**Hand-over after the visit to the fruit growers' co-operative**

The growers prune, thin and tie with two people per alley. They want a battery-electric work platform vehicle that steers itself along the row, so that both keep their hands on the trees. It needs a lifting deck that widens towards the trees, and a roof that shelters both workers at full width. We expect to sell 40 a year, at a middle price. Growers do their own repairs with ordinary tools.

**Deck**
- Payload 250 kg: a worker of 1,225 N on each side, or both on one side
- At least 1.6 m long; 1.5 m wide or less closed, 2.1 m or more open
- Floor from 0.9 m or lower to 1.3 m or higher, within 40 s
- If power fails, the deck is raised by hand with 250 N at most
- The guard rail takes 500 N outward, a step 1,225 N

**Travel**
- Up to 8 km/h, and creeping along the row
- Alleys are nearly level and 2.0 m wide at the ground; ground clearance 120 mm
- Climbs and parks on 15 % farm tracks with the deck down
- Turns with every point inside a 4 m radius
- Stops for anyone in its track
- For lorry and shed: 2.55 m wide and 3.3 m high at most
- Empty mass 1,050 kg at most

**Power and surroundings**
- 24 V; 6 hours at a mean 400 W from one battery
- Recharged overnight from a 230 V socket; battery changed in the row without tools
- Rain, mud, fertilizer and frost; IP44; ten years without repainting the frame

Our shop has machining, sheet and tube work, welding, moulding and assembly. Outside firms supply castings, forgings, extrusions, gears, coatings, hydraulics and electronics.

The designer's answer:

## What tips it, what turns it

Lengths are in mm unless stated. The mass budget is 887 kg. With the spare battery and charger I estimate about 960 kg, still to be weighed. I take the mass centre 450 ahead of the lift.

- **Front wheel load**, both workers at the front edge: 960 × 1,200/3,015 + 250 × 1,700/3,015 = 523 kg, or 5.1 kN. I double it for bumps.
- **Tipping**, both workers at the front outer corner and 500 N on the rail with the deck up: 2,450 × 0.857 + 500 × 2.64 = 3.4 kN m.
- **Climbing 15 %** on grass, rolling resistance taken as 6 %: 1,200 × 9.81 × 0.21 = 2.5 kN.

## Three choices that set the layout

| Question | Chosen | Alternative, and why it loses |
|---|---|---|
| Wheels | One steered front wheel, turning 80° each way; driven rear wheels | Four wheels, the front pair steering 45° on the same 3,015 wheelbase: the front runs at 3,015/sin 45° = 4.26 m radius, over the 4 m limit |
| Lift | Four guide posts, one ram between them | Scissor: arms 80 deep and two 30 tracks need 140, where the lowered deck leaves 17 over the floor. The lowest deck becomes about 920, over 900 |
| Widening | Floors that slide out from under the centre deck | Hinged flaps 550 wide: hung down from the 800 deck they reach 250 above ground and strike the rear tyres, 570 high |

Three wheel stations also stay on uneven ground without suspension.

Each rear corner has twin tyres, 1,800 over all. Measured sideways, the tipping line then passes 477 from the mass centre: 887 × 9.81 × 0.477 = 4.1 kN m rights the machine. With the inner tyres alone, 3.0 kN m would face 3.7 kN m, and it would tip.

## Getting the front wheel under the neck

The 31-inch tyre sweeps a radius of about 397 and clears the chassis nose by about 58. Two 80 × 40 × 3 tubes therefore rise over it at 35°. Where the props meet them, the doubled load bends each by 5.1 kN × 0.475 m = 2.4 kN m, about 205 MPa beside a screw hole, which S355 carries as a single load; the welds' life under repeated bumps is still to be calculated.

Turning the tyre at standstill takes about 0.7 × 5,100 × 0.39/√8 = 490 N m. A 400 W worm gearmotor of 240:1 and a 62:20 gear pair give 416 N m rated and 720 peak, at 24°/s, so turns at standstill must be brief. The worm holds the angle, so no steering brake is needed. At peak, the tooth force is 720/0.124 = 5.8 kN; on a face of 32 and module 4 that is about 140 MPa, which suits C45.

The kingpin is 60 thick and runs in two taper roller bearings. A side force of half the wheel load gives 2.55 kN × 0.92 m, or 110 MPa before the notch effect of its 1.2 fillet. That raises it about 2.3 times, to 250 MPa; the fatigue life has to be worked out. A pointer mast on the kingpin shows the driver the wheel's direction.

## A 700 stroke in a 490 space

With the deck at 800, the ram's pin is only 490 above its base, which hangs 190 over the ground. A single-stage ram of 700 stroke can't fold into that, so the ram has two stages, 60 and 45. Deck and payload weigh about 660 kg, or 6.5 kN; 80 bar on the 45 stage gives 12.7 kN. At 3 l/min the full stroke takes 350/18 + 350/31 = 31 s.

The posts take the off-centre load. Each is guided at two heights, at least 325 apart. With both workers at one corner, 1.54 m from the ram, the guides press with 2,450 × 1.54/0.325 = 11.6 kN. At a friction of 0.2, the two levels drag with 4.6 kN, less than the 6.5 kN weight, so the deck still sinks. With the push on the rail, each 42.4 × 8 post takes (2,450 × 1.2 + 500 × 2.03)/4 = 0.99 kN m across the vehicle at its foot, and 2,450 × 0.96/4 = 0.59 kN m lengthwise. Together that is 1.15 kN m, or 181 MPa. The moment across the vehicle, 0.94 kN m on average, also bends the posts, whose stiffness is 28.3 kN m² each. With the guides' play of 2.4, the raised deck leans by 0.94 × 0.87/28.3 + 2.4/325 = 0.036 rad, or 2°. That shifts the 6.5 kN by some 40 and adds about 0.26 kN m to the tipping.

A hand pump of 12 cm³ works at 41 bar: 49 J over a 0.44 m handle stroke is about 110 N. With the guides dragging 4.6 kN it is about 190 N.

## Sliding floors and rails

Each extension runs 550 on two 60 × 40 × 3 arms over bronze rollers. Both workers at the edge above one arm give 2,450 × 0.615 = 1,507 N m, about 178 MPa. A drop pin locks it every 50.

The extensions lie 54 below the centre floor, which would be a step to trip on. The centre floor's sides are therefore folded down by 20° to ramps, 128 long, which end 10 above the extension. A gap of 170 in each ramp takes the extension's handle, which would otherwise keep the floor from closing. Ribs on the deck's edge, 8 thick, carry the ramps. They reach out 104 and the ramp's foot 121, so a step of 1,225 N on the foot presses on a rib's end with 1,225 × 121/104 = 1,425 N. The ribs taper from 33 deep to 4, and the stress peaks 14.3 from the end, where they are 8 deep: 1,425 × 0.0143 = 20.4 N m, about 240 MPa, which S355 carries. At the root it is 148 N m, about 102 MPa. Ribs 4 thick would see some 480 MPa near the end and bend, and the ramp could drag on the extension.

The side rails move out separately on telescopic arms. Their top is 1.10 to 1.16 m above the centre floor, where 1.1 m is usual; on stands 295 lower it would be only 0.81 to 0.86 m. A 500 N push bends a stand's 40 × 40 × 2 upright by 570 N m, about 164 MPa. At mid-span it bends the 33.7 × 2 rail by 500 × 1.89/4 = 236 N m, about 158 MPa. A ladder rung sees 1,225 × 0.365/4 = 112 N m, about 93 MPa.

## Drive and energy

A 2 kW motor and 75:1 transaxle give 223 N m rated and 655 peak at each wheel. Peak pull is 2 × 655/0.285 = 4.6 kN; rated pull is 1.6 kN, so a 15 % climb must be short. The 8 N m motor brake holds 8 × 75/0.285 = 2.1 kN against 1.75 kN on that slope, with the differential locked.

The battery holds 24 × 125 = 3,000 Wh, or 7.5 h at 400 W. The 18 A charger needs about 7 h.

## What forty a year means for the pieces

No piece earns a casting or moulding tool at this volume. Frames are sawn and welded, and most sheet is cut by laser.

| Pieces | Material | Process and its demand |
|---|---|---|
| Chassis, neck, deck and rail tubes | S355, some S235 | Sawn, welded, hot-dip galvanized; vents in closed tubes |
| Skirts, deck end beams, spines | S235 | Laser, folded, galvanized |
| Hood, battery boxes, console | Stainless 304 | Laser, folded, welded, passivated |
| Kingpin, front axle | S355 | Turned, painted |
| Steering gears | C45 | Hobbed, blackened |
| Post bushes; rollers | Acetal; phosphor bronze | Turned |
| Deck floors | Aluminium 5052-H32 | Punched, tread embossed; the centre floor's sides folded to ramps |
| Roof and wing tubes | Aluminium 6063-T6 | Sawn, welded; keeps weight low up high |
| Panes | Polycarbonate, 2 thick | Cut, with slots for growth |

Tyres, bearings, transaxle, gearmotor, hydraulics, battery, sensors, lamps and gas springs are bought.

## Wires that follow a moving deck

A row camera on the nose steers, and stops the vehicle for obstacles. Its lead is clipped along the neck. The inverter, main contactor and fuses sit in a tray under the floor hatch. The console cable runs down a front upright and hangs in a loop that allows for the lift. A coiled lead feeds the roof lamps.

Two stop buttons open the contactor and the inverter's enable input. With the deck raised, speed is held to 0.5 m/s, and 1° of tilt stops travel and lifting. Each degree adds about 0.3 kN m to the 3.4 that tip the machine, so 3° would exceed the 4.1 that right it. With the 0.26 from the deck's lean, 1° already makes 4.0.

## Assembly and repair

Galvanized weldments come first, then rear axle, steering, fork and front wheel. The ram and posts follow. The deck is lowered over the posts before their feet are tightened, so that it lines them up. Extensions, rails, console and roof come last. Two pins prop the raised deck for work under the hatch.

## Check against the brief

| Target | Verdict |
|---|---|
| 250 kg, either side | Not shown: in still air, at the limit of 1° of tilt, 4.0 against 4.1 kN m, with the deck's lean and an assumed mass centre. The tyres' give is not in this sum and can use up the rest. It has to be worked out; extensions stopped 100 shorter would win 0.25 kN m and still open to 2.2 m. A tilt test must confirm the sum before anyone works on the raised deck, and work in the rows must show whether 1° stops the vehicle too often |
| Deck size | Met: 1.85 m long, 2.4 m wide open, and 1.49 m closed, over the rail arms. Arms 15 longer would reach 1.52 m. The arms' last pin hole holds them at 1.49 m; the one before it would leave 1.56 m |
| Height and time | Met: 0.8 to 1.5 m in 31 s |
| Hand raising | Met: about 110 N, or 190 N with both workers at one corner; some 130 strokes |
| Rail and step loads | Met sideways and on the steps: 164 MPa in the stands, 93 in the rungs and 240 in the ramps' ribs, where S355 yields at 355. A push over the ends also twists the uprights, beside their vent holes, and has yet to be calculated |
| 8 km/h; creeping | 8 km/h not shown: 5,600 rpm, the motor's limit, gives 8.0 on unladen tyres, and laden ones roll on less. Their radius has to be measured and the gearing matched to it; creeping to be tested |
| Alley, clearance | Met: 1.80 m over tyres; 140 mm under the ladder |
| 15 % track | Force met for parking and for short climbs, which take more than the motor's rated torque; grip on wet grass to be tested. Question to the growers: how long are their climbs? Long ones need a motor of about 3.2 kW; it would draw some 160 A, so the battery and main fuse, good for 200 A in all, must be checked with it |
| Steering itself | To be tested in the rows; its software isn't in the model yet |
| Turning radius | Met: about 3.45 m |
| Stopping for people | To be tested ahead. Missed in reverse: nothing looks back, so a tail sensor that sees past the ladder must be added, and tested too. Its place has to be worked out: from one side of the tail beam, the ladder can hide a person behind the far rear wheels |
| Lorry and shed | Met: 2.41 m wide with wings folded, 3.16 m high with deck down |
| Mass | About 960 kg without the middle rail, end bars, gate and tail sensor, to be weighed with them |
| 24 V, 6 h, overnight charge | Met above freezing: 7.5 h and 7 h. LiFePO4 cells mustn't be charged in frost, and the model has no heater. Question to the growers: is the shed frost-free? If not, the boxes need heaters |
| Battery change | Met without tools, but the box weighs over 30 kg and needs two people |
| IP44 | To be tested; most bought electrical units are IP65 or better, but the steering gearmotor, the hydraulic power pack, the batteries and their connectors have no stated rating |
| Ten years | Expected from about 55 µm of zinc; to be proved in use |
| Shelter | Met: the open roof is 3.4 m wide, with 2.00 m of headroom under its lengthwise tubes; roof posts 200 shorter would leave only 1.80 m |
| Repair with ordinary tools | Missed at the kingpin: its two shaft nuts need hook spanners, which must come with the vehicle |
| Middle price | Not costed; to be done before release |

Weak spots remain. The usual middle rail and gate are missed: nothing runs under the side rail, and the rear entry is open. A middle rail must be added along the sides and across the ends, and a self-closing gate on the deck side of the rear arms. Across the ends, the arms' sleeves are the top rail, and they begin at only 1.04 m above the centre floor; a bar on each must bring them to 1.1 m. How the middle rail follows arms that slide one by one, and how the gate clears their tails and pins, has to be worked out. Pushed right in, the tails of the rear arms leave only 90 of the entry between them, so these arms must be drawn out before anyone boards or leaves. In the gap of each ramp, the step of 54 mm remains to trip on; the handle must move, say to the extension's outer face, so that the ramp can run through. The roof is wider than the alley and can brush tall trees; the growers must be asked how tall and wide theirs are. It has no wind rating. Wind must enter the tipping sum and set the speed at which the deck comes down and work stops. The load on the roof has to be worked out for that; at 1° of tilt, less than 0.2 kN m is left for it.

The model that follows doesn't have these changes yet:

- Its release waits for the middle rail, end bars and gate, the tail sensor, the ramps' handles, the tilt test, the wind limit and the other points left open above
- The larger motor can wait for the growers' answer

design.py (build123d, millimetres) builds the pieces and their assembly, and ends with product, the parts list, where each made piece names the folder of its shop programs. Part 1 of 6:

FILE: design.py
"""Self-steering orchard work platform: three wheel stations, a deck on four posts, a glazed roof with folding wings."""
from functools import cache
from math import acos, atan2, copysign, cos, degrees, dist, hypot, inf, pi, radians, sin, tan

from build123d import *

# x to the vehicle's left, y to the rear, z up; the origin lies on the ground under the lift ram.

X, Y, Z = Vector(1, 0, 0), Vector(0, 1, 0), Vector(0, 0, 1)


def sind(a): return sin(radians(a))
def cosd(a): return cos(radians(a))
def tand(a): return tan(radians(a))


# ---- Stock: hollow sections are (depth, width, wall, corner radius), pipes (diameter, wall)
RHS_100_50, RHS_80_40, RHS_40_80, RHS_40_70 = (100, 50, 4, 8), (80, 40, 3, 6), (40, 80, 3, 6), (40, 70, 2, 4)
RHS_60_40, RHS_40_60, SHS_40_THIN = (60, 40, 3, 6), (40, 60, 3, 6), (40, 40, 1.5, 3)
SHS_80, SHS_60, SHS_50, SHS_45, SHS_40_3 = (80, 80, 3, 6), (60, 60, 3, 6), (50, 50, 2, 4), (45, 45, 2, 4), (40, 40, 3, 6)
SHS_65, SHS_40, SHS_35, SHS_30, SHS_25, SHS_20 = (65, 65, 2, 4), (40, 40, 2, 4), (35, 35, 2, 4), (30, 30, 2, 4), (25, 25, 2, 4), (20, 20, 1.5, 3)
ALU_45, ALU_40, ALU_30, ALU_25 = (45, 45, 2, 2.5), (40, 40, 3, 3.5), (30, 30, 2, 2.5), (25, 25, 2, 2.5)
ALU_50_30, ALU_20_30 = (50, 30, 2, 2.5), (20, 30, 2, 2.5)
POST_PIPE, UPRIGHT_PIPE, TOP_RAIL_PIPE, RAIL_PIPE, CRUSH_PIPE = (42.4, 8), (54, 3), (42.4, 2.6), (33.7, 2), (17.2, 1.8)
BEND_R = 1.5  # inside radius of every fold, in sheet thicknesses
STAINLESS_T, FLOOR_T, PANEL_T, BRACKET_T, GLAZING_T = 1.5, 3, 3, 4, 2
EDGE_BREAK, SEAM_BREAK = 0.3, 0.2  # on bare tube ends and sheet that is too large to tumble; less along a weld seam
WELD_LAP = 1  # at a welded corner, one sheet covers so much of the other's edge
VENT_D = 11  # vents and drains for the zinc bath
CLEAR = {3: 3.4, 4: 4.5, 5: 5.5, 6: 6.6, 8: 9, 10: 11, 12: 13.5, 14: 15.5, 16: 17.5, 20: 20.5}
TAPPING_D, TAPPING_PILOT = 4.2, 3.3
TREAD_L, TREAD_W, TREAD_H, TREAD_PITCH = 36, 6, 1.5, 70  # the lentils of the tread plates, embossed and not rolled
CRUSH_HOLE, SLEEVE_HOLE = 17.5, {6: 8.2, 8: 10.2}  # for the sleeves that carry a bolt's pull across a hollow section
RIVET_NUT, RIVET_NUT_RIM = {5: 7, 6: 9}, 0.5  # the holes of the rivet nuts in the hollow sections, and the height of their heads
GRIP_FIT, PIN_FIT, CUP_FIT = 0.5, 0.1, 0.06  # interference of the rubber grip, the spring pins and the bearing cups
PLUG_FIT = 0.2

# ---- Chassis
FRAME_TOP, FRAME_DEPTH, FRAME_X = 600, 80, 440
FRAME_Z, FRAME_INNER = FRAME_TOP - FRAME_DEPTH / 2, FRAME_X - 40
NOSE_Y, NOSE_X = -1810, 220
SHOULDER_Y = NOSE_Y + FRAME_X - NOSE_X
MITRE = 22.5
SKIRT_T, SKIRT_LEAN, SKIRT_DROP, SKIRT_LIP, SKIRT_INSET = 3, 22, 70, 20, 6
POST_X, POST_Y, POST_TOP = 290, 1050, 1735
TAIL_Y = POST_Y - 40  # where the side members meet the tail beam
OUTRIGGER_X, OUTRIGGER_Y = 535, 200
NECK_CROSS_Y, HATCH_CROSS_Y, HATCH_BEARER_Y, RAM_CROSS_Y = -1420, -330, -960, 75
FLOOR_SCREW_X, FLOOR_HOLE = (-330, 0, 330), 11
FLOOR_TOP = FRAME_TOP + FLOOR_T
FOOT_T, FOOT_BOLT_X, FOOT_HOLE = 12, 48, 18  # the feet shift 3 each way, and are tightened once the lowered deck has lined the posts up
LOOP_D, LOOP_SPAN, LOOP_HIGH, LOOP_R = 12, 135, 70, 20
LOOP_X, TAIL_LOOP_Y = 452, 1072
TRAY_Z, TRAY_X, TRAY_T = 430, 300, 4  # equipment tray under the hatch
TRAY_Y0, TRAY_Y1 = -TAIL_Y, HATCH_CROSS_Y - 20
LEAD_HOLE, CAMERA_HOLE, NECK_HOLE, GREY_HOLE = (370, -1120), (190, -1556), (-70, -1740), (180, -1130)  # cable ways through the front floor
SENSOR_X, SENSOR_BOLT, HEIGHT_SENSOR_TOP, DECK_SWITCH_TOP = 48, 32, 590, 612  # on the hatch's cross member, each under a flange of the spine
STATION_X, STATION_BOLT = -420, 62  # the stop button on the tail beam

# ---- Rear axle
AXLE_Y, REAR_R, REAR_W, REAR_RIM_R, REAR_RIM_W = 750, 285, 215, 152.4, 178  # 23 x 8.50-12 on 7 x 12
INNER_WHEEL_X, SPACER_L, DISC_T, REAR_DISC = 572, 100, 5, 55
HUB_X = INNER_WHEEL_X + REAR_DISC
OUTER_WHEEL_X = HUB_X + 2 * DISC_T + SPACER_L + REAR_DISC
STUD_CIRCLE, STUDS, PILOT_D = 140, 5, 94  # wheel mounting 5 x M14 on 140, pilot 94
HANGER_X, PAD_Z, PAD_T, PAD_BOLT = 340, 330, 12, (30, 58)
MOTOR_Y, MOTOR_Z, MOTOR_FACE, MOTOR_L, MOTOR_BOLT = 156, 70, -60, 222, 72  # from the axle's centre

# ---- Neck and steering
KING_Y, STEER = -2265, 5
NECK_X, NECK_Z, NECK_FRONT, KNEE_Y, NECK_SLOPE = 143, 960, -2390, -2040, 35
NECK_TOP, NECK_INNER, NECK_OUTER = NECK_Z + 40, NECK_X - 20, NECK_X + 20
NECK_FOOT_Y = KNEE_Y + (NECK_Z - FRAME_TOP) / tand(NECK_SLOPE)
PROP_Y = NOSE_Y + 20
NECK_PLATE_Z, NECK_PLATE_T, MOTOR_PLATE_T = 926, 12, 8
KNEE_PLATE_AT, KNEE_PLATE_R = (-1975, 1027), 164
NECK_LEAD_N, NECK_CLIP_Y, NECK_CLIP_S, NECK_TIE_S, NECK_LEAD_D, CLIP_HOLE = -12, -2178, (30, 228), (372, 542), 6, 5  # a lead's place off the tubes' centre line; s runs down the riser from the knee
HOUSING_D, HOUSING_Z0, HOUSING_Z1, HOUSING_FLANGE, HOUSING_BOLTS = 115, 894, 1010, 165, 142
KING_D, BEARING_D, BEARING_W, LOWER_BEARING_Z = 60, 95, 23, 906  # seats for 32012 taper roller bearings
KING_COLLAR, KING_FILLET = 70, 1.2
MODULE, GEAR_TEETH, PINION_TEETH, BACKLASH = 4, 62, 20, 0.3
GEAR_Z, GEAR_W, GEAR_HUB, GEAR_BORE, GEAR_NUT_D = 1024, 32, 64, 55, 50
PINION_Z, PINION_W, PINION_BORE = 1021, 38, 30
PINION_Y = KING_Y + MODULE * (GEAR_TEETH + PINION_TEETH) / 2
GEARBOX_BOLT, STOP_R, STOP_ANGLE, LOCK = 35, 95, 82, 80
GEARBOX_PILOT, MESH_SHIFT = 70, 2.5  # the gearmotor shifts so far each way in its slots, to set the backlash
STUB_D, STUB_Z, KING_TOP, MAST_BOLTS_Z = 35, 1102, 1250, (1185, 1225)
ENCODER_Z, ENCODER_LUG, BRACKET_Y = 1107, 50, -2030
DRIVER_Y, DRIVER_BOLT = -1940, 85
BULKHEAD_Y, BAFFLE_Y = KING_Y + 90, -1990  # they shut the steering gears in
MAST_Z, MAST_TOP, POINTER_L = 1165, 1845, 160

# ---- Fork and front wheel
FRONT_R, FRONT_W, FRONT_RIM_R, FRONT_RIM_W = 390, 390, 190.5, 330  # 31 x 15.50-15 on 13 x 15
CROWN_Z, CROWN_T, FORK_X, CROWN_Y = 824, 8, 250, 145
LEG_T, LEG_X, LEG_Z, LEG_TAPER = 5, 220, 275, 2
ARCH_T, ARCH_DROP, ARCH_X = 4, 185, 208
KING_FOOT, KING_BOLT = (390, 90, 20), (170, 24)
FLANGE_BOLT, FRONT_AXLE_D, FRONT_AXLE_L = 143 / 2, 60, 430  # UCF 212 flange bearings

# ---- Nose hood and row camera
HOOD_X, HOOD_TOP_X, HOOD_TOP, HOOD_SHOULDER, HOOD_Z = NECK_OUTER + RIVET_NUT_RIM, 110, 1156, 1080, 982
HOOD_FRONT, HOOD_CREST, HOOD_BACK, HOOD_CHIN, HOOD_HEEL = -2398, -1856, -1705, 880, (-1775, 803)
HOOD_SEAM, SEAM_GAP, SEAM_SCREW = -2204, 0.8, 22
HOOD_SCREW_N, HOOD_SCREWS_Y, HOOD_SCREWS_S = 29, (HOOD_SEAM - SEAM_SCREW, HOOD_SEAM + SEAM_SCREW), (45, 290)  # off the tubes' centre line; along the arm, and down the riser
VISOR_X, VISOR_W, VISOR_Y, VISOR_L, VISOR_TOP, VISOR_H = -58, 230, -2488, 138, 1150, 200
VISOR_SCREW_Y, VISOR_SCREWS_Z = VISOR_Y - 17, (991, 1121)
CAMERA_X, CAMERA_Z, CAMERA_LUG = (-2, -114), 1045, 80

# ---- Lift
DECK_TOP, DECK_LOW, DECK_HIGH = 1220, 800, 1500
RAM_BASE, RAM_TOP, RAM_STROKE, RAM_PIN_Z, RAM_BOLT_X = 190, 618, 350, 1100, 50  # two stages
RAM_ROD_D, RAM_FLANGE_T, RAM_BALL_R, RAM_BALL_Z, EYE_BALL_R, BALL_PLAY = 45, 12, 96, 685, 17.5, 0.05  # the ram swivels at both ends, so that it takes no side load
PUMP_X, PUMP_Y, PUMP_Z, PUMP_SWING, LEVER_D, LEVER_L = 480, 140, 548, 35, 20, 660
PUMP_FACE, PUMP_BOLTS_Z = OUTRIGGER_Y - 24, (350, 450)
LEVER_CLIP_Y, CLIP_SCREW_Y, CLIP_T, CLIP_BITE = (-276, -490), 20, 0.8, 0.15

# ---- Deck
BEAM_H, BEAM_T, BEAM_X, BEAM_Y, DECK_Y = 180, 4, 600, 966, 1005
BEAM_Z = DECK_TOP - BEAM_H
RIB_X = (312, 596)
JOIST_TOP = DECK_TOP - FLOOR_T
JOIST_Z, JOIST_Y, END_JOIST_Y, EDGE_X = JOIST_TOP - 20, (-630, -315, 0, 315, 630), BEAM_Y - 20, 580
DECK_SCREW_X, END_SCREW_X, END_SCREW_Y, BEAM_VENT_Z = (-520, 520), (-520, -140, 140, 520), BEAM_Y - 60, 1168
SPINE_X, SPINE_T, SPINE_LIP = 31, 3, 33
GUIDE_Y, GUIDE_Z, GUIDE_X0, GUIDE_X1 = (-800, 700), 1108, -37, 610
SILL_X, SILL_TOP, SILL_PLATE_T, REST_X, REST_GAP = 578, GUIDE_Z - 50, 8, 597, 2
ROLLER_D, ROLLER_L, ROLLER_Z, ROLLER_X = 26, 40, 1077, (90, 585)
GLIDE_X, GLIDE_D, GLIDE_T, GLIDE_STEM = -15, 30, 3.5, 8  # in each guide's ceiling; the tail of the overhanging arm slides on it
# Each post is guided at two heights, 325 apart at least, so that the deck slides freely with its load at one edge
# The sleeves' inner weld bead is scarfed off; the bushes float in them, so that each guide has 2.4 of play
BUSH_D, BUSH_L, BUSH_BORE, BUSH_SCREW_Z, UPPER_BUSH_Z = 52.6, 80, 43.4, 1095, 1420
SLIDER_D, SLIDER_H, SLIDER_SPIGOT, SLIDER_PIN_D, SLIDER_PIN_DROP = 46.6, 20, 36, 6, 20
# Two pins prop the raised deck while the hatch is open; their holes lie between the guides, where the posts bend least, and on the neutral axis in braking
PROP_HOLE, PROP_PIN_L, PROP_DECK_Z = 11, 90, 1350
PROP_POST_Z = PROP_DECK_Z + DECK_HIGH - DECK_TOP - 10
SOCKET_BOX = (80, 1132)
EXT_OUT = (200, 150)
EXT_STROKE, EXT_INNER, EXT_OUTER, EXT_Y, EXT_TOP = 550, 37, 650, 962, 1163
EXT_JOIST_Y, EXT_SCREW_X, EXT_PITCH = (-600, -300, 300, 600), (110, 560), 50
DROP_PIN_L, DROP_PIN_LIFT, KEEPER_D = 70, 22, 4  # a spring pin inside the deck's edge keeps the drop pin captive
KEEPER_Z = JOIST_TOP - SHS_40_3[2] - KEEPER_D / 2 - DROP_PIN_LIFT
ARM_Z, ARM_TAIL = ROLLER_Z + ROLLER_D / 2 + 30, -606
ARM_STOP_X, ARM_STOP_DROP = GUIDE_X0 - 6.5 - EXT_STROKE, 14
RAMP_LEAN, RAMP_L, RAMP_GAP, RAMP_RIB, RAMP_RIB_T, RAMP_RIB_Y = 20, 128, 85, 104, 8, range(105, 906, 160)  # the deck floor's sides lead down to the extensions, whose handles stand in the gaps
LADDER_X, LADDER_LEAN, LADDER_TOP, LADDER_L, RUNGS = 195, 16, (1077, 1200), 660, (290, 510)  # with the deck down it clears the ground by 140 and the tail beam by 25
BOX_L, BOX_W, BOX_H, BOX_TRAY_H = 560, 205, 270, 28
BOX_BOLT, BATTERY_BOLT, BATTERY_Z, LEDGE_W, LEDGE_T = (180, 60), (245, 60), 7, 44, 6
BOX_Y, SPARE_BOX_Y, CHARGER_AT, CHARGER_BOLT, CHARGER_FOOT = -1295, -785, (445, -740), 92, (200, 122, 4)
BOX_HANDLE_Z, BOX_HANDLE_HOLES, BOX_LATCH_Z, LATCH_PIVOT, LATCH_SWING = 238, 132, (70, 100), (56, 8), 174
BOX_PLUG_Y, BOX_PLUG_Z, PLUG_SIZE, PLUG_NOSE, PLUG_LEAD_Y, PLUG_LEAD_D = 17, 180, (80, 50, 25), 27, -45, 30  # where the two halves of the connector meet; each one's length, width and height
LID_LIP, LID_SCREW_Y, LID_SCREW_Z = 14, 88, BOX_H - 11

# ---- Guard rails, front frame and console
STAND_X, STAND_BAR_Z, STAND_BAR_X, STAND_POST_X, STAND_POST_TOP, STAND_TIE_Z = 220, 1580, 545, 485, 2175, 2140
STAND_BRACE = ((STAND_X + 20, 1270), (495, STAND_BAR_Z - 20))
RAIL_Z, RAIL_RISE, RAIL_SLEEVE, RAIL_ARM, RAIL_PIN_S = 2243, 7, (-30, 485), (-70, 630), 370
RAIL_S, RAIL_PITCH, RAIL_IN, RAIL_OUT = RAIL_ARM[1] - 20, 70, -105, 350
RAIL_STOP_S, RAIL_SLOT_W = 400, 12  # a screw under each sleeve runs in a slot of the arm, and keeps it captive
WELD_NUT_H, WELD_NUT_HOLE = 8, 12.5  # DIN 929 M10
# The rail hangs on two lugs that pivot on the arms, the rear one in a slot, so that the arms move one by one and can't rack
RAIL_LUG, RAIL_FLOAT, RAIL_GAP, RAIL_GRIP = (80, 30, 5), 36, 5, 41
STAY_ROD_X = 450
TOP_RAIL_Z, TOP_RAIL_X, UPRIGHT_Z = 2207, 452, DECK_TOP - 80
TRUNK_AT, LAMP_LEAD_AT, TIES_Z = (12, -30.5), (20.5, -22.5), (1860, 1610, 1290)  # where two cables lie on the right upright, and their ties
UPPER_PLATE_Z, LOWER_PLATE_Z, EYE_AT = (1915, 2087), (1493, 1595), (205, 1980)
CONSOLE_TILT, CONSOLE_ARM_X, CONSOLE_ARM_L, CONSOLE_START = 17, 170, 300, 90
CONSOLE_W, CONSOLE_L, CONSOLE_H, CONSOLE_BOLT_Y = 490, 260, 80, (-40, -180)
SUN_HOOD_AT, SUN_HOOD_H, SUN_HOOD_D, SUN_HOOD_FLARE = (-1490, 2172), 270, 187, 7
SUN_HOOD_PIVOT, SUN_HOOD_SWING, SUN_HOOD_SLEEVE = (-188, 12), 90 + 2 * CONSOLE_TILT, 4.5  # it swings back over the controls as their cover
HASP_AT, HASP_L = (174, 189), 28
BOARD_L, BOARD_W, BOARD_T, BOARD_HOLE, BOARD_AT, BOARD_LIFT = 140, 90, 1.6, (65, 40), (0, -175), 8
GLANDS = ((40, -60), (100, -60))
CONTROLS = {"Joystick": (140, -130), "Stop button": (-190, -70), "Key switch": (200, -60), "Speed knob": (60, -60), "Lift switch": (-10, -60),
            "Lamp switch": (-70, -60), "Battery gauge": (-130, -130)}  # 22 mm panel holes
CONTROL_HEADERS = ((62, -15), (-62, 22), (17, 38), (2, 38), (-14, 38), (-30, 38), (-62, -10))  # where each control's lead ends on the board
TRUNK_TERMINAL, LAMP_TERMINAL, SENSOR_HEADER = (41, 38), (63, 22), (62, 4)

# ---- Roof
ROOF_POST_X, ROOF_POST_Y, ROOF_POST_Z, ROOF_JOINT_Z = 528, DECK_Y + 22.5, (1045, 2840), 2690
ROOF_BOLTS_Z = (1130, 2720)
ROOF_Y, EAVE_X, TIE_Z, ROOF_PITCH = 1510, 1190, 3220, 14.5
APEX = TIE_Z + 20 + 30 / cosd(ROOF_PITCH) + EAVE_X * tand(ROOF_PITCH)
RIDGE_Z = APEX - 15 * tand(ROOF_PITCH) - 15
RAFTER_Y, GABLE_Y = (-748, 0, 748), ROOF_Y - 15
BRACE_Z, KNEE_BRACE_Y = 2860, 1420
SIDE_BRACE = ((ROOF_POST_X + 22.5, BRACE_Z), (EAVE_X - 30, TIE_Z + 22))
GLAZING_SCREW_S, RAFTER_RIVET_S, TIE_RIVET_X, KING_RIVET_Z = (25, 90, 440, 790, 1140), (200, 430, 700, 950), (330, 660, 1130), (3265, 3365, 3465)
STRIP_W, STRIP_T, STRIP_END, BRACE_TIE_S = 30, 3, 40, (330, 560)  # a strip clamps the pane on each rafter and covers its slots
LAMP_Y, LAMP_Z, LAMP_TILT = (-1280, 60, 1310), TIE_Z + 25, 40
HINGE_X, HINGE_Z, WING_DROOP, WING_L, WING_PITCH, WING_FOLD = 1175, 3192, 21, 570, 744, 69
WING_Y, WING_INNER, PANE_INNER, WING_SCREW_U, LUG_T, WASHER_T = 2 * WING_PITCH + 15, 22, 34, (80, 300, 520), 5, 1.6
INDEX_R, INDEX_HOLE, INDEX_ANGLES, HINGE_GRIP = 44, 8.5, (-90, -120, -150), 40  # the first of these holes pins the folded wing
STAY_OFF, STAY_U, STAY_ROOT_S, STAY_GRIP = 25, 350, 170, 50
STAY_Y = ROOF_POST_Y + STAY_OFF


def slope_of(a, b):
    return degrees(atan2(b[1] - a[1], b[0] - a[0]))


def stay_ends(fold=0):
    """A wing stay's pivots (x, z) on the side brace and on the wing."""
    (x, z), rise = SIDE_BRACE[0], slope_of(*SIDE_BRACE)
    return ((x + STAY_ROOT_S * cosd(rise), z + STAY_ROOT_S * sind(rise)),
            (HINGE_X + STAY_U * cosd(WING_DROOP + fold), HINGE_Z - STAY_U * sind(WING_DROOP + fold)))


STAY_OPEN, STAY_SHUT = dist(*stay_ends()), dist(*stay_ends(WING_FOLD))
STAY_STROKE = STAY_OPEN - STAY_SHUT


# ======================================================================== Features (called inside a BuildPart)
def plate(plane, outline, t, mode=Mode.ADD):
    """An outline of (u, v) or (u, v, corner radius) on a plane, extruded by t."""
    with BuildSketch(plane) as face:
        Polygon(*[p[:2] for p in outline], align=None)
        for u, v, r in (p for p in outline if len(p) == 3):
            fillet(face.vertices().sort_by_distance((u, v, 0))[0], r)
    extrude(face.sketch, t, dir=plane.z_dir, mode=mode)


def rect(u0, u1, v0, v1, r=None):
    return [(*p, r) if r else p for p in ((u0, v0), (u1, v0), (u1, v1), (u0, v1))]


def mirrored(half):
    """An outline that is symmetric about u = 0, from its right half."""
    return [*half, *[(-p[0], *p[1:]) for p in reversed(half) if p[0]]]


def block(x0, x1, y0, y1, z0, z1, r=None, mode=Mode.ADD):
    plate(Plane.XY.offset(z0), rect(x0, x1, y0, y1, r), z1 - z0, mode)


def flat(outline, t):
    """A plate that stands in the XZ plane, half of its thickness to each side."""
    plate(Plane.XZ.offset(-t / 2), outline, t)


def rods(starts, way, d, length, mode=Mode.ADD):
    with Locations(*[Plane(Vector(p), z_dir=way) for p in starts]):
        Cylinder(d / 2, length, align=(Align.CENTER, Align.CENTER, Align.MIN), mode=mode)


def rod(start, way, d, length):
    rods([start], way, d, length)


def holes(starts, way, d, depth):
    rods(starts, way, d, depth, Mode.SUBTRACT)


def through(spots, d, reach=60):
    """Holes along Y at (x, z): through a standing plate, or through both side walls of a tube."""
    holes([(x, -reach, z) for x, z in spots], Y, d, 2 * reach)


def down(spots, d, top=30, depth=60):
    """Holes along Z at (x, y)."""
    holes([(x, y, top) for x, y in spots], -Z, d, depth)


def turned(profile, mode=Mode.ADD):
    """A profile of (radius, z) or (radius, z, corner radius), revolved about Z."""
    with BuildSketch(Plane.XZ) as face:
        Polygon(*[p[:2] for p in profile], align=None)
        for u, v, r in (p for p in profile if len(p) == 3):
            fillet(face.vertices().sort_by_distance((u, v, 0))[0], r)
    revolve(face.sketch, Axis.Z, mode=mode)


def slots(spots, d, shift, t):
    """Slots along Y through a plate on z = 0, in which a bolt of a hole d shifts so far each way."""
    with BuildSketch() as cut, Locations(*spots):
        SlotOverall(d + 2 * shift, d, rotation=90)
    extrude(cut.sketch, t, mode=Mode.SUBTRACT)


def tread_spots(x0, x1, half, screws, covered=()):
    """The (x, y, angle) of the lentils of a field, in a herringbone; none stands by a screw or under a rectangle (x, y, half length, half width)."""
    rows = int(half / TREAD_PITCH + 0.5)
    field = [(x, (j + 0.5) * TREAD_PITCH, 45 if (i + j) % 2 else -45) for j in range(-rows, rows) for i, x in enumerate(range(x0, x1 + 1, TREAD_PITCH))]
    return [(x, y, angle) for x, y, angle in field
            if all(dist((x, y), screw) > TREAD_L / 2 + 10 for screw in screws) and not any(abs(x - u) < a + TREAD_L / 2 and abs(y - v) < b + TREAD_L / 2 for u, v, a, b in covered)]


def tread(spots, place=Pos()):
    """Embosses a floor plate that lies on z = 0 of that place."""
    with BuildPart(mode=Mode.PRIVATE) as lentil:
        with BuildSketch() as foot:
            Rectangle(TREAD_L + 2 * TREAD_H, TREAD_W + 2 * TREAD_H)
        extrude(foot.sketch, TREAD_H, taper=45)
    for z, mode in ((FLOOR_T, Mode.ADD), (0, Mode.SUBTRACT)):
        with Locations(*[place * Pos(x, y, z) * Rot(0, 0, angle) for x, y, angle in spots]):
            add(lentil.part, clean=False, mode=mode)


def fold(sheet, a, b, angle, t):
    """Bends the sheet along its edge a-b, up for a positive angle; gives the plane of the flange, which runs on to the left of a-b."""
    start, end, r = sheet.from_local_coords(a), sheet.from_local_coords(b), BEND_R * t
    along = (end - start).normalized()
    centre = start + sheet.z_dir * (t + r if angle > 0 else -r)
    axis = Axis(centre, along if angle > 0 else -along)
    with BuildSketch(Plane(start, x_dir=along, z_dir=along.cross(sheet.z_dir))) as edge:
        Rectangle((end - start).length, t, align=Align.MIN)
    revolve(edge.sketch, axis, abs(angle))
    return Plane(centre + (start - centre).rotate(axis, abs(angle)), x_dir=along, z_dir=sheet.z_dir.rotate(axis, abs(angle)))


def flange(sheet, a, b, angle, t, length):
    """A fold with a plain rectangular flange."""
    wall = fold(sheet, a, b, angle, t)
    plate(wall, rect(0, dist(a, b), 0, length), t)
    return wall


def setback(angle, t):
    """From the sharp corner of the inside faces to the start of the bend."""
    return BEND_R * t * tand(abs(angle) / 2)


def break_edges(sheet, t, seam=inf, size=EDGE_BREAK):
    """Chamfers the outline and cut-outs of a sheet, t thick, on both sides; its bend reliefs stay square, and so do the weld seams from that height up."""
    beside = {}
    for face in sheet.faces():
        for edge in face.edges().filter_by(lambda edge: not edge.is_closed):
            beside.setdefault(edge, []).append(face)
    square = [edge for edge, pair in beside.items() if len(pair) == 2 and abs(pair[0].normal_at(edge @ 0.5).dot(pair[1].normal_at(edge @ 0.5))) < 0.01]
    chamfer([edge for edge in square if edge.length > 3 * t and edge.center().Z < seam - t], size)


def deburred(blank, t, **how):
    """A sheet piece as it leaves the bench."""
    with BuildPart() as part:
        add(blank)
        break_edges(part, t, **how)
    return part.part


def tube(section, length, start=0, end=0, vents=False, bare=False):
    """A length of hollow section or pipe along Z, its depth along X, sawn at the angles start and end; if an end stays bare, its square cuts are broken inside and out."""
    deep = section[0]
    with BuildSketch(Plane.XY.offset(-2 * deep)) as stock:
        if len(section) == 2:
            Circle(deep / 2)
            Circle(deep / 2 - section[1], mode=Mode.SUBTRACT)
        else:
            _, wide, wall, r = section
            RectangleRounded(deep, wide, r)
            RectangleRounded(deep - 2 * wall, wide - 2 * wall, r - wall, mode=Mode.SUBTRACT)
    extrude(stock.sketch, length + 4 * deep)
    split(bisect_by=Plane((0, 0, 0), z_dir=(-sind(start), 0, cosd(start))))
    split(bisect_by=Plane((0, 0, length), z_dir=(sind(end), 0, -cosd(end))))
    if bare:
        chamfer(faces().filter_by(Axis.Z).edges(), EDGE_BREAK)
    if vents:
        holes([(0, 0, z) for z in (22 - tand(start) * deep / 2, length - 22 - tand(end) * deep / 2)], -X, VENT_D, deep)


def top_holes(places, d):
    """Holes in a tube's upper wall."""
    holes([(0, 0, z) for z in places], X, d, 60)


def circle_of(n, diameter, first=0):
    return [(diameter / 2 * cosd(first + 360 * k / n), diameter / 2 * sind(first + 360 * k / n)) for k in range(n)]


def corners(x, y):
    return [(sx * x, sy * y) for sx in (1, -1) for sy in (1, -1)]


def spur(teeth, width):
    """A 20 degree involute spur wheel on z = 0, with a tooth on +X and the root fillets that a hob leaves."""
    pitch, dedendum, hob_r = MODULE * teeth / 2, 1.25 * MODULE, 0.2 * MODULE
    base, root, tip = pitch * cosd(20), pitch - dedendum, pitch + MODULE
    involute = lambda r: tan(a := acos(min(base / r, 1))) - a
    half = lambda r: (pi * MODULE / 2 - BACKLASH) / (2 * pitch) + involute(pitch) - involute(r)
    polar = lambda r, a: (r * cos(a), r * sin(a))
    deep = dedendum - hob_r  # of the centre of the hob's rounded corner, which rolls along by s
    land = pi / teeth - ((pi * MODULE / 2 + BACKLASH) / 2 - dedendum * tand(20) - hob_r * tand(35)) / pitch
    rolled = [(s, 1 + hob_r / hypot(s, deep)) for s in (deep * tand(14 * k) for k in range(6))]
    *fillet_points, (low, _) = [(hypot(s * f, pitch - deep * f), land - atan2(s * f, pitch - deep * f) + s / pitch) for s, f in rolled]
    radii = [low + (tip - low) * k / 5 for k in range(6)]
    with BuildLine() as tooth:
        for side in (-1, 1):
            Spline(*[polar(r, side * half(r)) for r in radii])
            Spline(*[polar(r, side * a) for r, a in (*fillet_points, (low, half(low)))])
        ThreePointArc(polar(tip, -half(tip)), (tip, 0), polar(tip, half(tip)))
        ThreePointArc(polar(root, land), polar(root, pi / teeth), polar(root, 2 * pi / teeth - land))
    outline = Wire([edge.rotate(Axis.Z, 360 * k / teeth) for k in range(teeth) for edge in tooth.edges()])
    extrude(Face(outline), width, dir=Z)


def bent_rod(d, points, r):
    with BuildLine() as path:
        FilletPolyline(*points, radius=r)
    with BuildSketch(Plane(points[0], z_dir=Vector(points[1]) - Vector(points[0]))) as end:
        Circle(d / 2)
    sweep(end.sketch, path.line)


# ======================================================================== Chassis
CORNER_IN = 20 * tand(MITRE)  # the mitres' points on the tubes' centre lines
CORNER_SIDE = hypot(FRAME_X - NOSE_X, SHOULDER_Y - NOSE_Y)


@cache
def make_side_member():
    with BuildPart() as part:
        tube(RHS_40_80, TAIL_Y - SHOULDER_Y - CORNER_IN, -MITRE, 0)
        holes([(0, 0, z) for z in (60, TAIL_Y - SHOULDER_Y - 40)], -X, VENT_D, 30)
        top_holes([y + side * CLIP_SCREW_Y - SHOULDER_Y - CORNER_IN for y in LEVER_CLIP_Y for side in (1, -1)], 5)
    return part.part


@cache
def make_corner_member():
    with BuildPart() as part:
        tube(RHS_40_80, CORNER_SIDE - 2 * CORNER_IN, -MITRE, MITRE, vents=True)
        holes([(0, 13 - FRAME_DEPTH / 2, z) for z in (4, CORNER_SIDE - 2 * CORNER_IN - 4)], X, VENT_D, 30)
    return part.part


@cache
def make_nose_member():
    with BuildPart() as part:
        tube(RHS_40_80, 2 * (NOSE_X - CORNER_IN), -MITRE, MITRE, vents=True)
    return part.part


def skirt(side):
    """The leaning lower face of the chassis, mitred for a side of that length; the origin is on the tube's lower outer edge."""
    half = lambda inset: side / 2 - inset * tand(MITRE)
    sheet = Plane((-SKIRT_INSET, 0, 0), x_dir=Y, z_dir=(cosd(SKIRT_LEAN), 0, -sind(SKIRT_LEAN)))
    foot = SKIRT_INSET + SKIRT_DROP * sind(SKIRT_LEAN)
    lip = foot + BEND_R * SKIRT_T * cosd(SKIRT_LEAN)
    with BuildPart() as part:
        plate(sheet, mirrored([(half(SKIRT_INSET), 0), (half(foot), -SKIRT_DROP)]), SKIRT_T)
        under = fold(sheet, (half(lip), -SKIRT_DROP), (-half(lip), -SKIRT_DROP), SKIRT_LEAN - 90, SKIRT_T)
        cut = SKIRT_LIP * tand(MITRE)
        plate(under, [(0, 0), (2 * half(lip), 0), (2 * half(lip) - cut, SKIRT_LIP), (cut, SKIRT_LIP)], SKIRT_T)
    return part.part


@cache
def make_side_skirt():
    return skirt(TAIL_Y - SHOULDER_Y)


@cache
def make_corner_skirt():
    return skirt(CORNER_SIDE)


@cache
def make_nose_skirt():
    return skirt(2 * NOSE_X)


SENSOR_SCREW_X = [side * SENSOR_X + x for side in (1, -1) for x in (-SENSOR_BOLT, SENSOR_BOLT)]
STATION_SCREW_X = [STATION_X + x for x in (-STATION_BOLT, STATION_BOLT)]


@cache
def make_cross_member():
    with BuildPart() as part:
        tube(RHS_80_40, 2 * FRAME_INNER, vents=True)
        top_holes([FRAME_INNER + x for x in FLOOR_SCREW_X], RIVET_NUT[6])
        holes([(0, 0, FRAME_INNER + x) for x in SENSOR_SCREW_X], -Y, RIVET_NUT[6], 30)
    return part.part


def sleeved_holes(places, bolt):
    """A crush sleeve goes in through the upper wall and stands on the lower one."""
    top_holes(places, CRUSH_HOLE)
    holes([(0, 0, z) for z in places], -X, CLEAR[bolt], FRAME_DEPTH)


CRUSH_L = FRAME_DEPTH - SHS_80[2]


@cache
def make_crush_sleeve():
    with BuildPart() as part:
        tube(CRUSH_PIPE, CRUSH_L)
    return part.part


@cache
def make_ram_carrier():
    with BuildPart() as part:
        tube(RHS_80_40, 2 * FRAME_INNER, vents=True)
        sleeved_holes([FRAME_INNER + x for x in (-RAM_BOLT_X, RAM_BOLT_X)], 10)
    return part.part


@cache
def make_floor_bearer():
    with BuildPart() as part:
        tube(SHS_40_3, 2 * FRAME_INNER, vents=True)
        top_holes([FRAME_INNER + x for x in FLOOR_SCREW_X], RIVET_NUT[6])
    return part.part


FOOT_BOLTS_X = [side * POST_X + x for side in (1, -1) for x in (-FOOT_BOLT_X, FOOT_BOLT_X)]


@cache
def make_post_beam():
    with BuildPart() as part:
        tube(SHS_80, 2 * FRAME_INNER, vents=True)
        sleeved_holes([FRAME_INNER + x for x in FOOT_BOLTS_X], 12)
    return part.part


@cache
def make_tail_beam():
    with BuildPart() as part:
        tube(SHS_80, 2 * OUTRIGGER_X, bare=True)
        sleeved_holes([OUTRIGGER_X + x for x in FOOT_BOLTS_X], 12)
        through([(0, OUTRIGGER_X + x) for x in (-POST_X, POST_X)], PROP_HOLE)  # the prop pins are kept here
        holes([(0, 0, OUTRIGGER_X + x) for x in STATION_SCREW_X], -Y, RIVET_NUT[6], 50)
    return part.part


@cache
def make_axle_beam():
    with BuildPart() as part:
        tube(SHS_80, 2 * FRAME_INNER)
        holes([(0, 0, FRAME_INNER + x) for x in (-260, 260)], -X, VENT_D, 50)
        top_holes([FRAME_INNER + x for x in FLOOR_SCREW_X], RIVET_NUT[6])
    return part.part


@cache
def make_axle_hanger():
    with BuildPart() as part:
        tube(SHS_80, FRAME_TOP - FRAME_DEPTH - PAD_Z - PAD_T, vents=True)
    return part.part


@cache
def make_axle_pad():
    with BuildPart() as part:
        block(-50, 50, -78, 78, 0, PAD_T, 10)
        down(corners(*PAD_BOLT), 12)
    return part.part


@cache
def make_outrigger():
    with BuildPart() as part:
        tube(SHS_40_3, OUTRIGGER_X - FRAME_X, bare=True)
        holes([(0, 0, 22)], -X, VENT_D, 30)
    return part.part


@cache
def make_loop_handle():
    half, high = LOOP_SPAN / 2, LOOP_HIGH - LOOP_D / 2
    with BuildPart() as part:
        bent_rod(LOOP_D, [(-half, 0, 0), (-half, 0, high), (half, 0, high), (half, 0, 0)], LOOP_R)
    return part.part


# What stands in the equipment tray: its place, and its screws about that place
INVERTER_AT, INVERTER_BOLTS = (-150, -800), corners(70, 72)
CONTACTOR_AT, CONTACTOR_BOLTS = (40, -880), [(-38, 0), (38, 0)]
FUSE_AT, PACK_FUSE_AT, FUSE_BOLTS = (200, -880), (200, -740), [(-58, 0), (58, 0)]
TILT_AT, TILT_BOLTS = (40, -740), [(-32, 0), (32, 0)]
PACK_AT, PACK_BOLTS = (0, -520), [(0, -41), (0, 41)]
JUNCTION_AT, JUNCTION_BOLTS = (-170, -914), [(-66, 0), (66, 0)]
CLAMP_AT, CLAMP_BOLTS, CLAMP_Z = (-243, -650), [(-46, 0), (46, 0)], 12
CLAMP_WAYS = ((0, 9), (14, 9), (28, 9), (-14, 5), (-28, 5))  # place and diameter: the three phases, the motor's encoder and its brake
TRAY_SCREWS = [(at[0] + x, at[1] + y) for at, spots in ((INVERTER_AT, INVERTER_BOLTS), (CONTACTOR_AT, CONTACTOR_BOLTS), (FUSE_AT, FUSE_BOLTS), (PACK_FUSE_AT, FUSE_BOLTS),
                                                        (TILT_AT, TILT_BOLTS), (JUNCTION_AT, JUNCTION_BOLTS), (CLAMP_AT, CLAMP_BOLTS)) for x, y in spots]
PACK_SCREWS = [(PACK_AT[0] + x, PACK_AT[1] + y) for x, y in PACK_BOLTS]


@cache
def make_equipment_tray():
    mid, half = (TRAY_Y0 + TRAY_Y1) / 2, (TRAY_Y1 - TRAY_Y0) / 2 - (1 + BEND_R) * TRAY_T
    with BuildPart() as part:
        block(-TRAY_X, TRAY_X, -half, half, 0, TRAY_T)
        for side in (1, -1):
            flange(Plane.XY, (-side * TRAY_X, side * half), (side * TRAY_X, side * half), 90, TRAY_T, 112)
        down([(x, y - mid) for x, y in TRAY_SCREWS], CLEAR[6])
        down([(x, y - mid) for x, y in PACK_SCREWS], CLEAR[10])
    return part.part


BOX_BOLTS, BATTERY_HOLES = corners(*BOX_BOLT), corners(*BATTERY_BOLT)
SMALL_LEAD_HOLES = [CAMERA_HOLE, (-CAMERA_HOLE[0], CAMERA_HOLE[1]), NECK_HOLE, GREY_HOLE]


@cache
def make_front_floor():  # plain sheet; the origin is the chassis's
    slot = [(NECK_INNER - 3, NOSE_Y + 2), (NECK_INNER - 3, NECK_CROSS_Y - 10, 5), (NECK_OUTER + 7, NECK_CROSS_Y - 10, 5), (NECK_OUTER + 7, NOSE_Y + 2)]
    with BuildPart() as part:
        plate(Plane.XY, mirrored([*slot, (NOSE_X - 1, NOSE_Y + 2), (FRAME_X - 2, SHOULDER_Y + 1), (FRAME_X - 2, -TAIL_Y)]), FLOOR_T)
        down([(x, NECK_CROSS_Y) for x in FLOOR_SCREW_X], FLOOR_HOLE)
        down([(x, BOX_Y + y) for x, y in BOX_BOLTS], CLEAR[6])
        down([(x, -POST_Y) for x in FOOT_BOLTS_X], CLEAR[12])
        down([LEAD_HOLE, (-LEAD_HOLE[0], LEAD_HOLE[1])], 40)
        down(SMALL_LEAD_HOLES, 20)
    return part.part


@cache
def make_hatch():
    with BuildPart() as part:
        block(-FRAME_X + 25, FRAME_X - 25, -TAIL_Y + 2, HATCH_CROSS_Y + 18, 0, FLOOR_T, 5)
        down([(x, y) for x in FLOOR_SCREW_X for y in (HATCH_BEARER_Y, HATCH_CROSS_Y)], FLOOR_HOLE)
    return part.part


@cache
def make_rear_floor():
    edge, notch = FRAME_X - 25, LOOP_X - LOOP_SPAN / 2 - 14
    with BuildPart() as part:
        plate(Plane.XY, mirrored([(80, RAM_CROSS_Y + 28, 5), (80, RAM_CROSS_Y - 18), (edge, RAM_CROSS_Y - 18, 5), (edge, OUTRIGGER_Y - 14), (notch, OUTRIGGER_Y - 14, 5),
                                  (notch, OUTRIGGER_Y + 14, 5), (edge, OUTRIGGER_Y + 14), (edge, TAIL_LOOP_Y - 14), (notch, TAIL_LOOP_Y - 14, 5), (notch, POST_Y + 38)]), FLOOR_T)
        down([(x, y) for x in FLOOR_SCREW_X for y in (OUTRIGGER_Y, AXLE_Y)], FLOOR_HOLE)
        down([(x, POST_Y) for x in FOOT_BOLTS_X], CLEAR[12])
    return part.part


@cache
def make_guide_post():
    foot = FLOOR_TOP + 4
    with BuildPart() as part:
        tube(POST_PIPE, POST_TOP - foot)
        holes([(-30, 0, PROP_POST_Z - foot)], X, PROP_HOLE, 60)
        through([(0, POST_TOP - SLIDER_PIN_DROP - foot)], SLIDER_PIN_D)
    return part.part


SLIDER_SHANK = POST_PIPE[0] / 2 - POST_PIPE[1] - 0.3
SLIDER_PROFILE = [(0, -SLIDER_SPIGOT), (SLIDER_SHANK - 1, -SLIDER_SPIGOT), (SLIDER_SHANK, 1 - SLIDER_SPIGOT), (SLIDER_SHANK, 0), (SLIDER_D / 2 - 1, 0), (SLIDER_D / 2, 1),
                  (SLIDER_D / 2, SLIDER_H - 3), (SLIDER_D / 2 - 2, SLIDER_H), (0, SLIDER_H)]


@cache
def make_post_slider():  # on a front post's top, it runs inside the front upright
    with BuildPart() as part:
        turned(SLIDER_PROFILE)
        through([(0, -SLIDER_PIN_DROP)], SLIDER_PIN_D)
    return part.part


@cache
def make_post_foot():
    with BuildPart() as part:
        block(-72, 72, -38, 38, 0, FOOT_T, 12)
        down([(0, 0)], POST_PIPE[0] + 0.4)
        down([(-FOOT_BOLT_X, 0), (FOOT_BOLT_X, 0)], FOOT_HOLE)
    return part.part


@cache
def make_pump_bracket():
    wide, low, high = 76, 275, FRAME_TOP - 8
    sheet = Plane.XZ
    with BuildPart() as part:
        plate(sheet, [(0, low, 8), (wide, low), (wide, high), (0, high)], BRACKET_T)
        wall = fold(sheet, (wide, high), (wide, low), 90, BRACKET_T)
        plate(wall, [(0, 0), (high - low, 0), (high - low, 40, 8), (0, 40, 8)], BRACKET_T)
        through([(PUMP_X - FRAME_X, z) for z in PUMP_BOLTS_Z], CLEAR[8])
    return part.part


# ======================================================================== Neck
@cache
def make_neck_sill():
    with BuildPart() as part:
        tube(RHS_80_40, NECK_CROSS_Y - 20 - NOSE_Y - 40, vents=True)
    return part.part


def on_riser(s, n):
    """The (y, z) of a point s down the riser from the knee, and n above its centre line."""
    return KNEE_Y + s * cosd(NECK_SLOPE) + n * sind(NECK_SLOPE), NECK_Z - s * sind(NECK_SLOPE) + n * cosd(NECK_SLOPE)


@cache
def make_neck_riser():
    with BuildPart() as part:
        tube(RHS_80_40, (NECK_Z - FRAME_TOP) / sind(NECK_SLOPE), -NECK_SLOPE / 2, 90 - NECK_SLOPE, vents=True)
        through([(HOOD_SCREW_N, s) for s in HOOD_SCREWS_S], RIVET_NUT[5])
        through([(NECK_LEAD_N, s) for s in NECK_CLIP_S], CLIP_HOLE)
    return part.part


@cache
def make_neck_arm():
    with BuildPart() as part:
        tube(RHS_80_40, KNEE_Y - NECK_FRONT, 0, NECK_SLOPE / 2, bare=True)
        through([(HOOD_SCREW_N, y - NECK_FRONT) for y in HOOD_SCREWS_Y], RIVET_NUT[5])
        through([(NECK_LEAD_N, NECK_CLIP_Y - NECK_FRONT)], CLIP_HOLE)
    return part.part


@cache
def make_neck_front():
    with BuildPart() as part:
        tube(RHS_80_40, 2 * NECK_INNER, vents=True)
    return part.part


@cache
def make_neck_prop():
    with BuildPart() as part:
        tube(SHS_40_3, (NECK_FOOT_Y - PROP_Y) * tand(NECK_SLOPE) - 40 / cosd(NECK_SLOPE), 0, -NECK_SLOPE, vents=True)
    return part.part


@cache
def make_neck_gusset():  # the origin lies on the chassis top, on the riser's centre line
    with BuildPart() as part:
        flat([(-255, 145, 3), (-205, 212, 3), (92, 4), (-55, 4)], BRACKET_T)
    return part.part


@cache
def make_knee_plate():  # inside the knee, where it backs the mitre; the origin is its arc's centre
    y, z = KNEE_PLATE_AT
    top = [(u - y, v - z) for u, v in ((y - KNEE_PLATE_R, NECK_Z + 15), (KNEE_Y + 15 * tand(NECK_SLOPE / 2), NECK_Z + 15), on_riser(300, 15))]
    with BuildPart() as part:
        with BuildSketch(Plane.XZ.offset(-BRACKET_T / 2)):
            Circle(KNEE_PLATE_R)
            Polygon(*top, (top[0][0], top[2][1]), align=None, mode=Mode.INTERSECT)
        extrude(amount=BRACKET_T)
    return part.part


@cache
def make_neck_plate():
    with BuildPart() as part:
        block(-NECK_INNER, NECK_INNER, NECK_FRONT + 40 - KING_Y, BULKHEAD_Y - KING_Y, 0, NECK_PLATE_T)
        down([(0, 0)], HOUSING_D + 0.5)
        down(circle_of(4, HOUSING_BOLTS, 45), 10)
    return part.part


@cache
def make_neck_bulkhead():
    with BuildPart() as part:
        flat(rect(-NECK_INNER, NECK_INNER, 0, NECK_TOP - NECK_PLATE_Z), BRACKET_T)
    return part.part


@cache
def make_steering_stop():
    with BuildPart() as part:
        flat(rect(0, 40, 0, GEAR_Z - 2 - NECK_PLATE_Z - NECK_PLATE_T), NECK_PLATE_T)
    return part.part


BRACKET_SCREWS = [(x, BRACKET_Y + 22) for x in (-22, 22)]
DRIVER_SCREWS = [(x, DRIVER_Y) for x in (-DRIVER_BOLT, DRIVER_BOLT)]


@cache
def make_motor_plate():  # about the pinion's axis
    with BuildPart() as part:
        plate(Plane.XY, mirrored([(NECK_OUTER - 8, -62, 5), (NECK_OUTER - 8, BAFFLE_Y + 5 - PINION_Y, 5), (105, DRIVER_Y + 50 - PINION_Y, 10)]), MOTOR_PLATE_T)
        slots([(0, 0)], GEARBOX_PILOT + 0.6, MESH_SHIFT, MOTOR_PLATE_T)
        slots(corners(GEARBOX_BOLT, GEARBOX_BOLT), CLEAR[8], MESH_SHIFT, MOTOR_PLATE_T)
        down([(x, y - PINION_Y) for x, y in BRACKET_SCREWS + DRIVER_SCREWS], 6)
    return part.part


# ======================================================================== Steering
CROWN_TOP = CROWN_Z + CROWN_T
# Turned pieces are lists of (radius, z); these two have z = 0 at their lower end or just below it
KINGPIN_PROFILE = [(r, z - CROWN_TOP, *corner) for r, z, *corner in [
    (0, CROWN_TOP + 3), (KING_D / 2 - 1, CROWN_TOP + 3), (KING_D / 2, CROWN_TOP + 4), (KING_D / 2, CROWN_TOP + KING_FOOT[2]), (KING_COLLAR / 2, CROWN_TOP + KING_FOOT[2]),
    (KING_COLLAR / 2, LOWER_BEARING_Z - 2), (KING_COLLAR / 2 - 1, LOWER_BEARING_Z), (KING_D / 2, LOWER_BEARING_Z, KING_FILLET), (KING_D / 2, GEAR_Z - 1), (KING_D / 2 - 1, GEAR_Z),
    (GEAR_BORE / 2 - 0.035, GEAR_Z), (GEAR_BORE / 2 - 0.035, GEAR_Z + GEAR_HUB - 4), (GEAR_BORE / 2 - 1, GEAR_Z + GEAR_HUB - 3), (GEAR_NUT_D / 2, GEAR_Z + GEAR_HUB - 3),
    (GEAR_NUT_D / 2, STUB_Z - 1), (GEAR_NUT_D / 2 - 1, STUB_Z), (STUB_D / 2, STUB_Z), (STUB_D / 2, KING_TOP - 1), (STUB_D / 2 - 1, KING_TOP), (0, KING_TOP)]]
KING_THREADS = ((KING_D, 2, GEAR_Z, HOUSING_Z1 - 4), (GEAR_NUT_D, 1.5, STUB_Z, GEAR_Z + GEAR_HUB - 0.5))  # diameter, pitch, from and to
KEY_W, KEY_H, KEY_L, KEY_SINK, KEY_Z = 16, 10, 56, 6, GEAR_Z + 30  # DIN 6885 A
HOUSING_L, SEAT_DEPTH = HOUSING_Z1 - HOUSING_Z0, LOWER_BEARING_Z + BEARING_W - HOUSING_Z0

HOUSING_OUTSIDE = [(HOUSING_D / 2 - 1, 0), (HOUSING_D / 2, 1), (HOUSING_D / 2, 20), (HOUSING_FLANGE / 2 - 1, 20), (HOUSING_FLANGE / 2, 21), (HOUSING_FLANGE / 2, NECK_PLATE_Z - HOUSING_Z0),
                   (HOUSING_D / 2, NECK_PLATE_Z - HOUSING_Z0), (HOUSING_D / 2, HOUSING_L - 1), (HOUSING_D / 2 - 1, HOUSING_L)]
CUP_R, CUP_SHOULDER_R = (BEARING_D - CUP_FIT) / 2, 44
HOUSING_INSIDE = [(CUP_R + 1, 0), (CUP_R, 1), (CUP_R, SEAT_DEPTH), (CUP_SHOULDER_R, SEAT_DEPTH), (CUP_SHOULDER_R, HOUSING_L - BEARING_W), (CUP_R, HOUSING_L - BEARING_W), (CUP_R, HOUSING_L - 1), (CUP_R + 1, HOUSING_L)]


@cache
def make_kingpin():
    with BuildPart() as part:
        turned(KINGPIN_PROFILE)
        with BuildSketch(Plane.YZ.offset(GEAR_BORE / 2 - KEY_SINK)):
            with Locations((0, KEY_Z - CROWN_TOP)):
                SlotOverall(KEY_L, KEY_W, rotation=90)
        extrude(amount=KEY_H, mode=Mode.SUBTRACT)
        through([(0, z - CROWN_TOP) for z in MAST_BOLTS_Z], CLEAR[8])
    return part.part


@cache
def make_kingpin_foot():
    with BuildPart() as part:
        block(-KING_FOOT[0] / 2, KING_FOOT[0] / 2, -KING_FOOT[1] / 2, KING_FOOT[1] / 2, 0, KING_FOOT[2], 5)
        down([(0, 0)], KING_D + 0.4)
        down(corners(*KING_BOLT), CLEAR[12])
    return part.part


@cache
def make_kingpin_housing():
    with BuildPart() as part:
        turned(HOUSING_OUTSIDE + HOUSING_INSIDE[::-1])
        down(circle_of(4, HOUSING_BOLTS, 45), CLEAR[10], 40, 30)
    return part.part


@cache
def make_gear_key():
    with BuildPart() as part:
        with BuildSketch():
            SlotOverall(KEY_L, KEY_W)
        extrude(amount=KEY_H)
    return part.part


GEAR_TIP, PINION_TIP = MODULE * (GEAR_TEETH / 2 + 1), MODULE * (PINION_TEETH / 2 + 1)
GEAR_HUB_D, GEAR_KEYWAY = 90, GEAR_BORE / 2 + 4.3
OUTPUT_KEY_W, PINION_KEYWAY = 7.96, (8.1, PINION_BORE / 2 + 3.3)  # DIN 6885: the gearmotor's key 8 h9 in a keyway 8 D10, both at the limit of their bands


def lead_ins(bore, length):
    """A bore on z = 0 with a chamfer at each mouth."""
    return [(bore / 2 + 0.5, 0), (bore / 2, 0.5), (bore / 2, length - 0.5), (bore / 2 + 0.5, length)]


@cache
def make_steering_gear():
    with BuildPart() as part:
        spur(GEAR_TEETH, GEAR_W)
        rod((0, 0, 0), Z, GEAR_HUB_D, GEAR_HUB)
        turned([(0, 0), *lead_ins(GEAR_BORE, GEAR_HUB), (0, GEAR_HUB)], Mode.SUBTRACT)
        block(0, GEAR_KEYWAY, -KEY_W / 2, KEY_W / 2, 0, GEAR_HUB, mode=Mode.SUBTRACT)
        down([(0, STOP_R)], 10, GEAR_W)
    return part.part


@cache
def make_steering_pinion():
    with BuildPart() as part:
        spur(PINION_TEETH, PINION_W)
        turned([(0, 0), *lead_ins(PINION_BORE, PINION_W), (0, PINION_W)], Mode.SUBTRACT)
        block(0, PINION_KEYWAY[1], -PINION_KEYWAY[0] / 2, PINION_KEYWAY[0] / 2, 0, PINION_W, mode=Mode.SUBTRACT)
    return part.part


@cache
def make_encoder_bracket():  # about the kingpin's axis, on the motor plate's level
    t, high, back = PANEL_T, ENCODER_Z - NECK_TOP - MOTOR_PLATE_T, BRACKET_Y - KING_Y
    bend = (1 + BEND_R) * t
    shelf = Plane.XY.offset(high - t)
    with BuildPart() as part:
        plate(shelf, mirrored([(62, -30, 10), (62, 30, 10), (35, 70), (35, back - bend)]), t)
        wall = flange(shelf, (-35, back - bend), (35, back - bend), -90, t, high - 2 * bend)
        flange(wall, (0, high - 2 * bend), (70, high - 2 * bend), 90, t, 30)
        down([(0, 0)], 44, high + 1, 5)
        down([(-ENCODER_LUG, 0), (ENCODER_LUG, 0)], 3, high + 1, 5)
        down([(x, y - KING_Y) for x, y in BRACKET_SCREWS], CLEAR[6], 5, 10)
    return part.part


@cache
def make_mast():
    with BuildPart() as part:
        tube(SHS_40, MAST_TOP - MAST_Z, bare=True)
        through([(0, z - MAST_Z) for z in MAST_BOLTS_Z], CLEAR[8])
    return part.part


@cache
def make_mast_cap():
    with BuildPart() as part:
        block(-19, 19, -19, 19, 0, STAINLESS_T, 3)
    return part.part


@cache
def make_pointer():
    with BuildPart() as part:
        tube(SHS_20, POINTER_L)
    return part.part


# ======================================================================== Fork and wheels
@cache
def make_fork_crown():
    with BuildPart() as part:
        block(-FORK_X, FORK_X, -CROWN_Y, CROWN_Y, 0, CROWN_T, 4)
        down(corners(*KING_BOLT), CLEAR[12])
    return part.part


LEG_Y = CROWN_Y - ARCH_T - 1  # the legs' outer faces under the crown


@cache
def make_fork_leg():  # the origin is on the inner face, under the crown
    bend = (1 + BEND_R) * LEG_T
    lip, drop = FORK_X - LEG_X - bend, CROWN_Z - LEG_Z - bend
    top = LEG_Y - bend / cosd(LEG_TAPER)
    foot = top - drop * tand(LEG_TAPER)
    with BuildPart() as part:
        plate(Plane.YZ, mirrored([(top, 0), (foot, -drop)]), LEG_T)
        relief = (top - (drop - 4) * tand(LEG_TAPER), 4 - drop)
        flange(Plane.YZ, (top, 0), relief, 90, LEG_T, lip)
        flange(Plane.YZ, (-relief[0], relief[1]), (-top, 0), 90, LEG_T, lip)
        flange(Plane.YZ, (foot - 4, -drop), (4 - foot, -drop), 90, LEG_T, lip)
        holes([(-1, y, FRONT_R - CROWN_Z + z) for y, z in corners(FLANGE_BOLT, FLANGE_BOLT)], X, CLEAR[16], LEG_T + 2)
    return part.part


@cache
def make_fork_arch():
    with BuildPart() as part:
        with BuildSketch(Plane.XZ):
            with BuildLine():
                Polyline((-ARCH_X, -125), (-ARCH_X, -ARCH_DROP), (-FORK_X, -ARCH_DROP), (-FORK_X, 0), (FORK_X, 0), (FORK_X, -ARCH_DROP), (ARCH_X, -ARCH_DROP), (ARCH_X, -125))
                for side in (1, -1):
                    TangentArc((side * ARCH_X, -125), (side * 170, -75), tangent=(0, 1))
                ThreePointArc((-170, -75), (0, -50), (170, -75))
            make_face()
        extrude(amount=ARCH_T)
        for side in (1, -1):
            plate(Plane.XZ, [(side * (FORK_X - x), -z, 1.5) for x, z in ((14, 6), (42, 6), (14, 36))], ARCH_T, Mode.SUBTRACT)
    return part.part
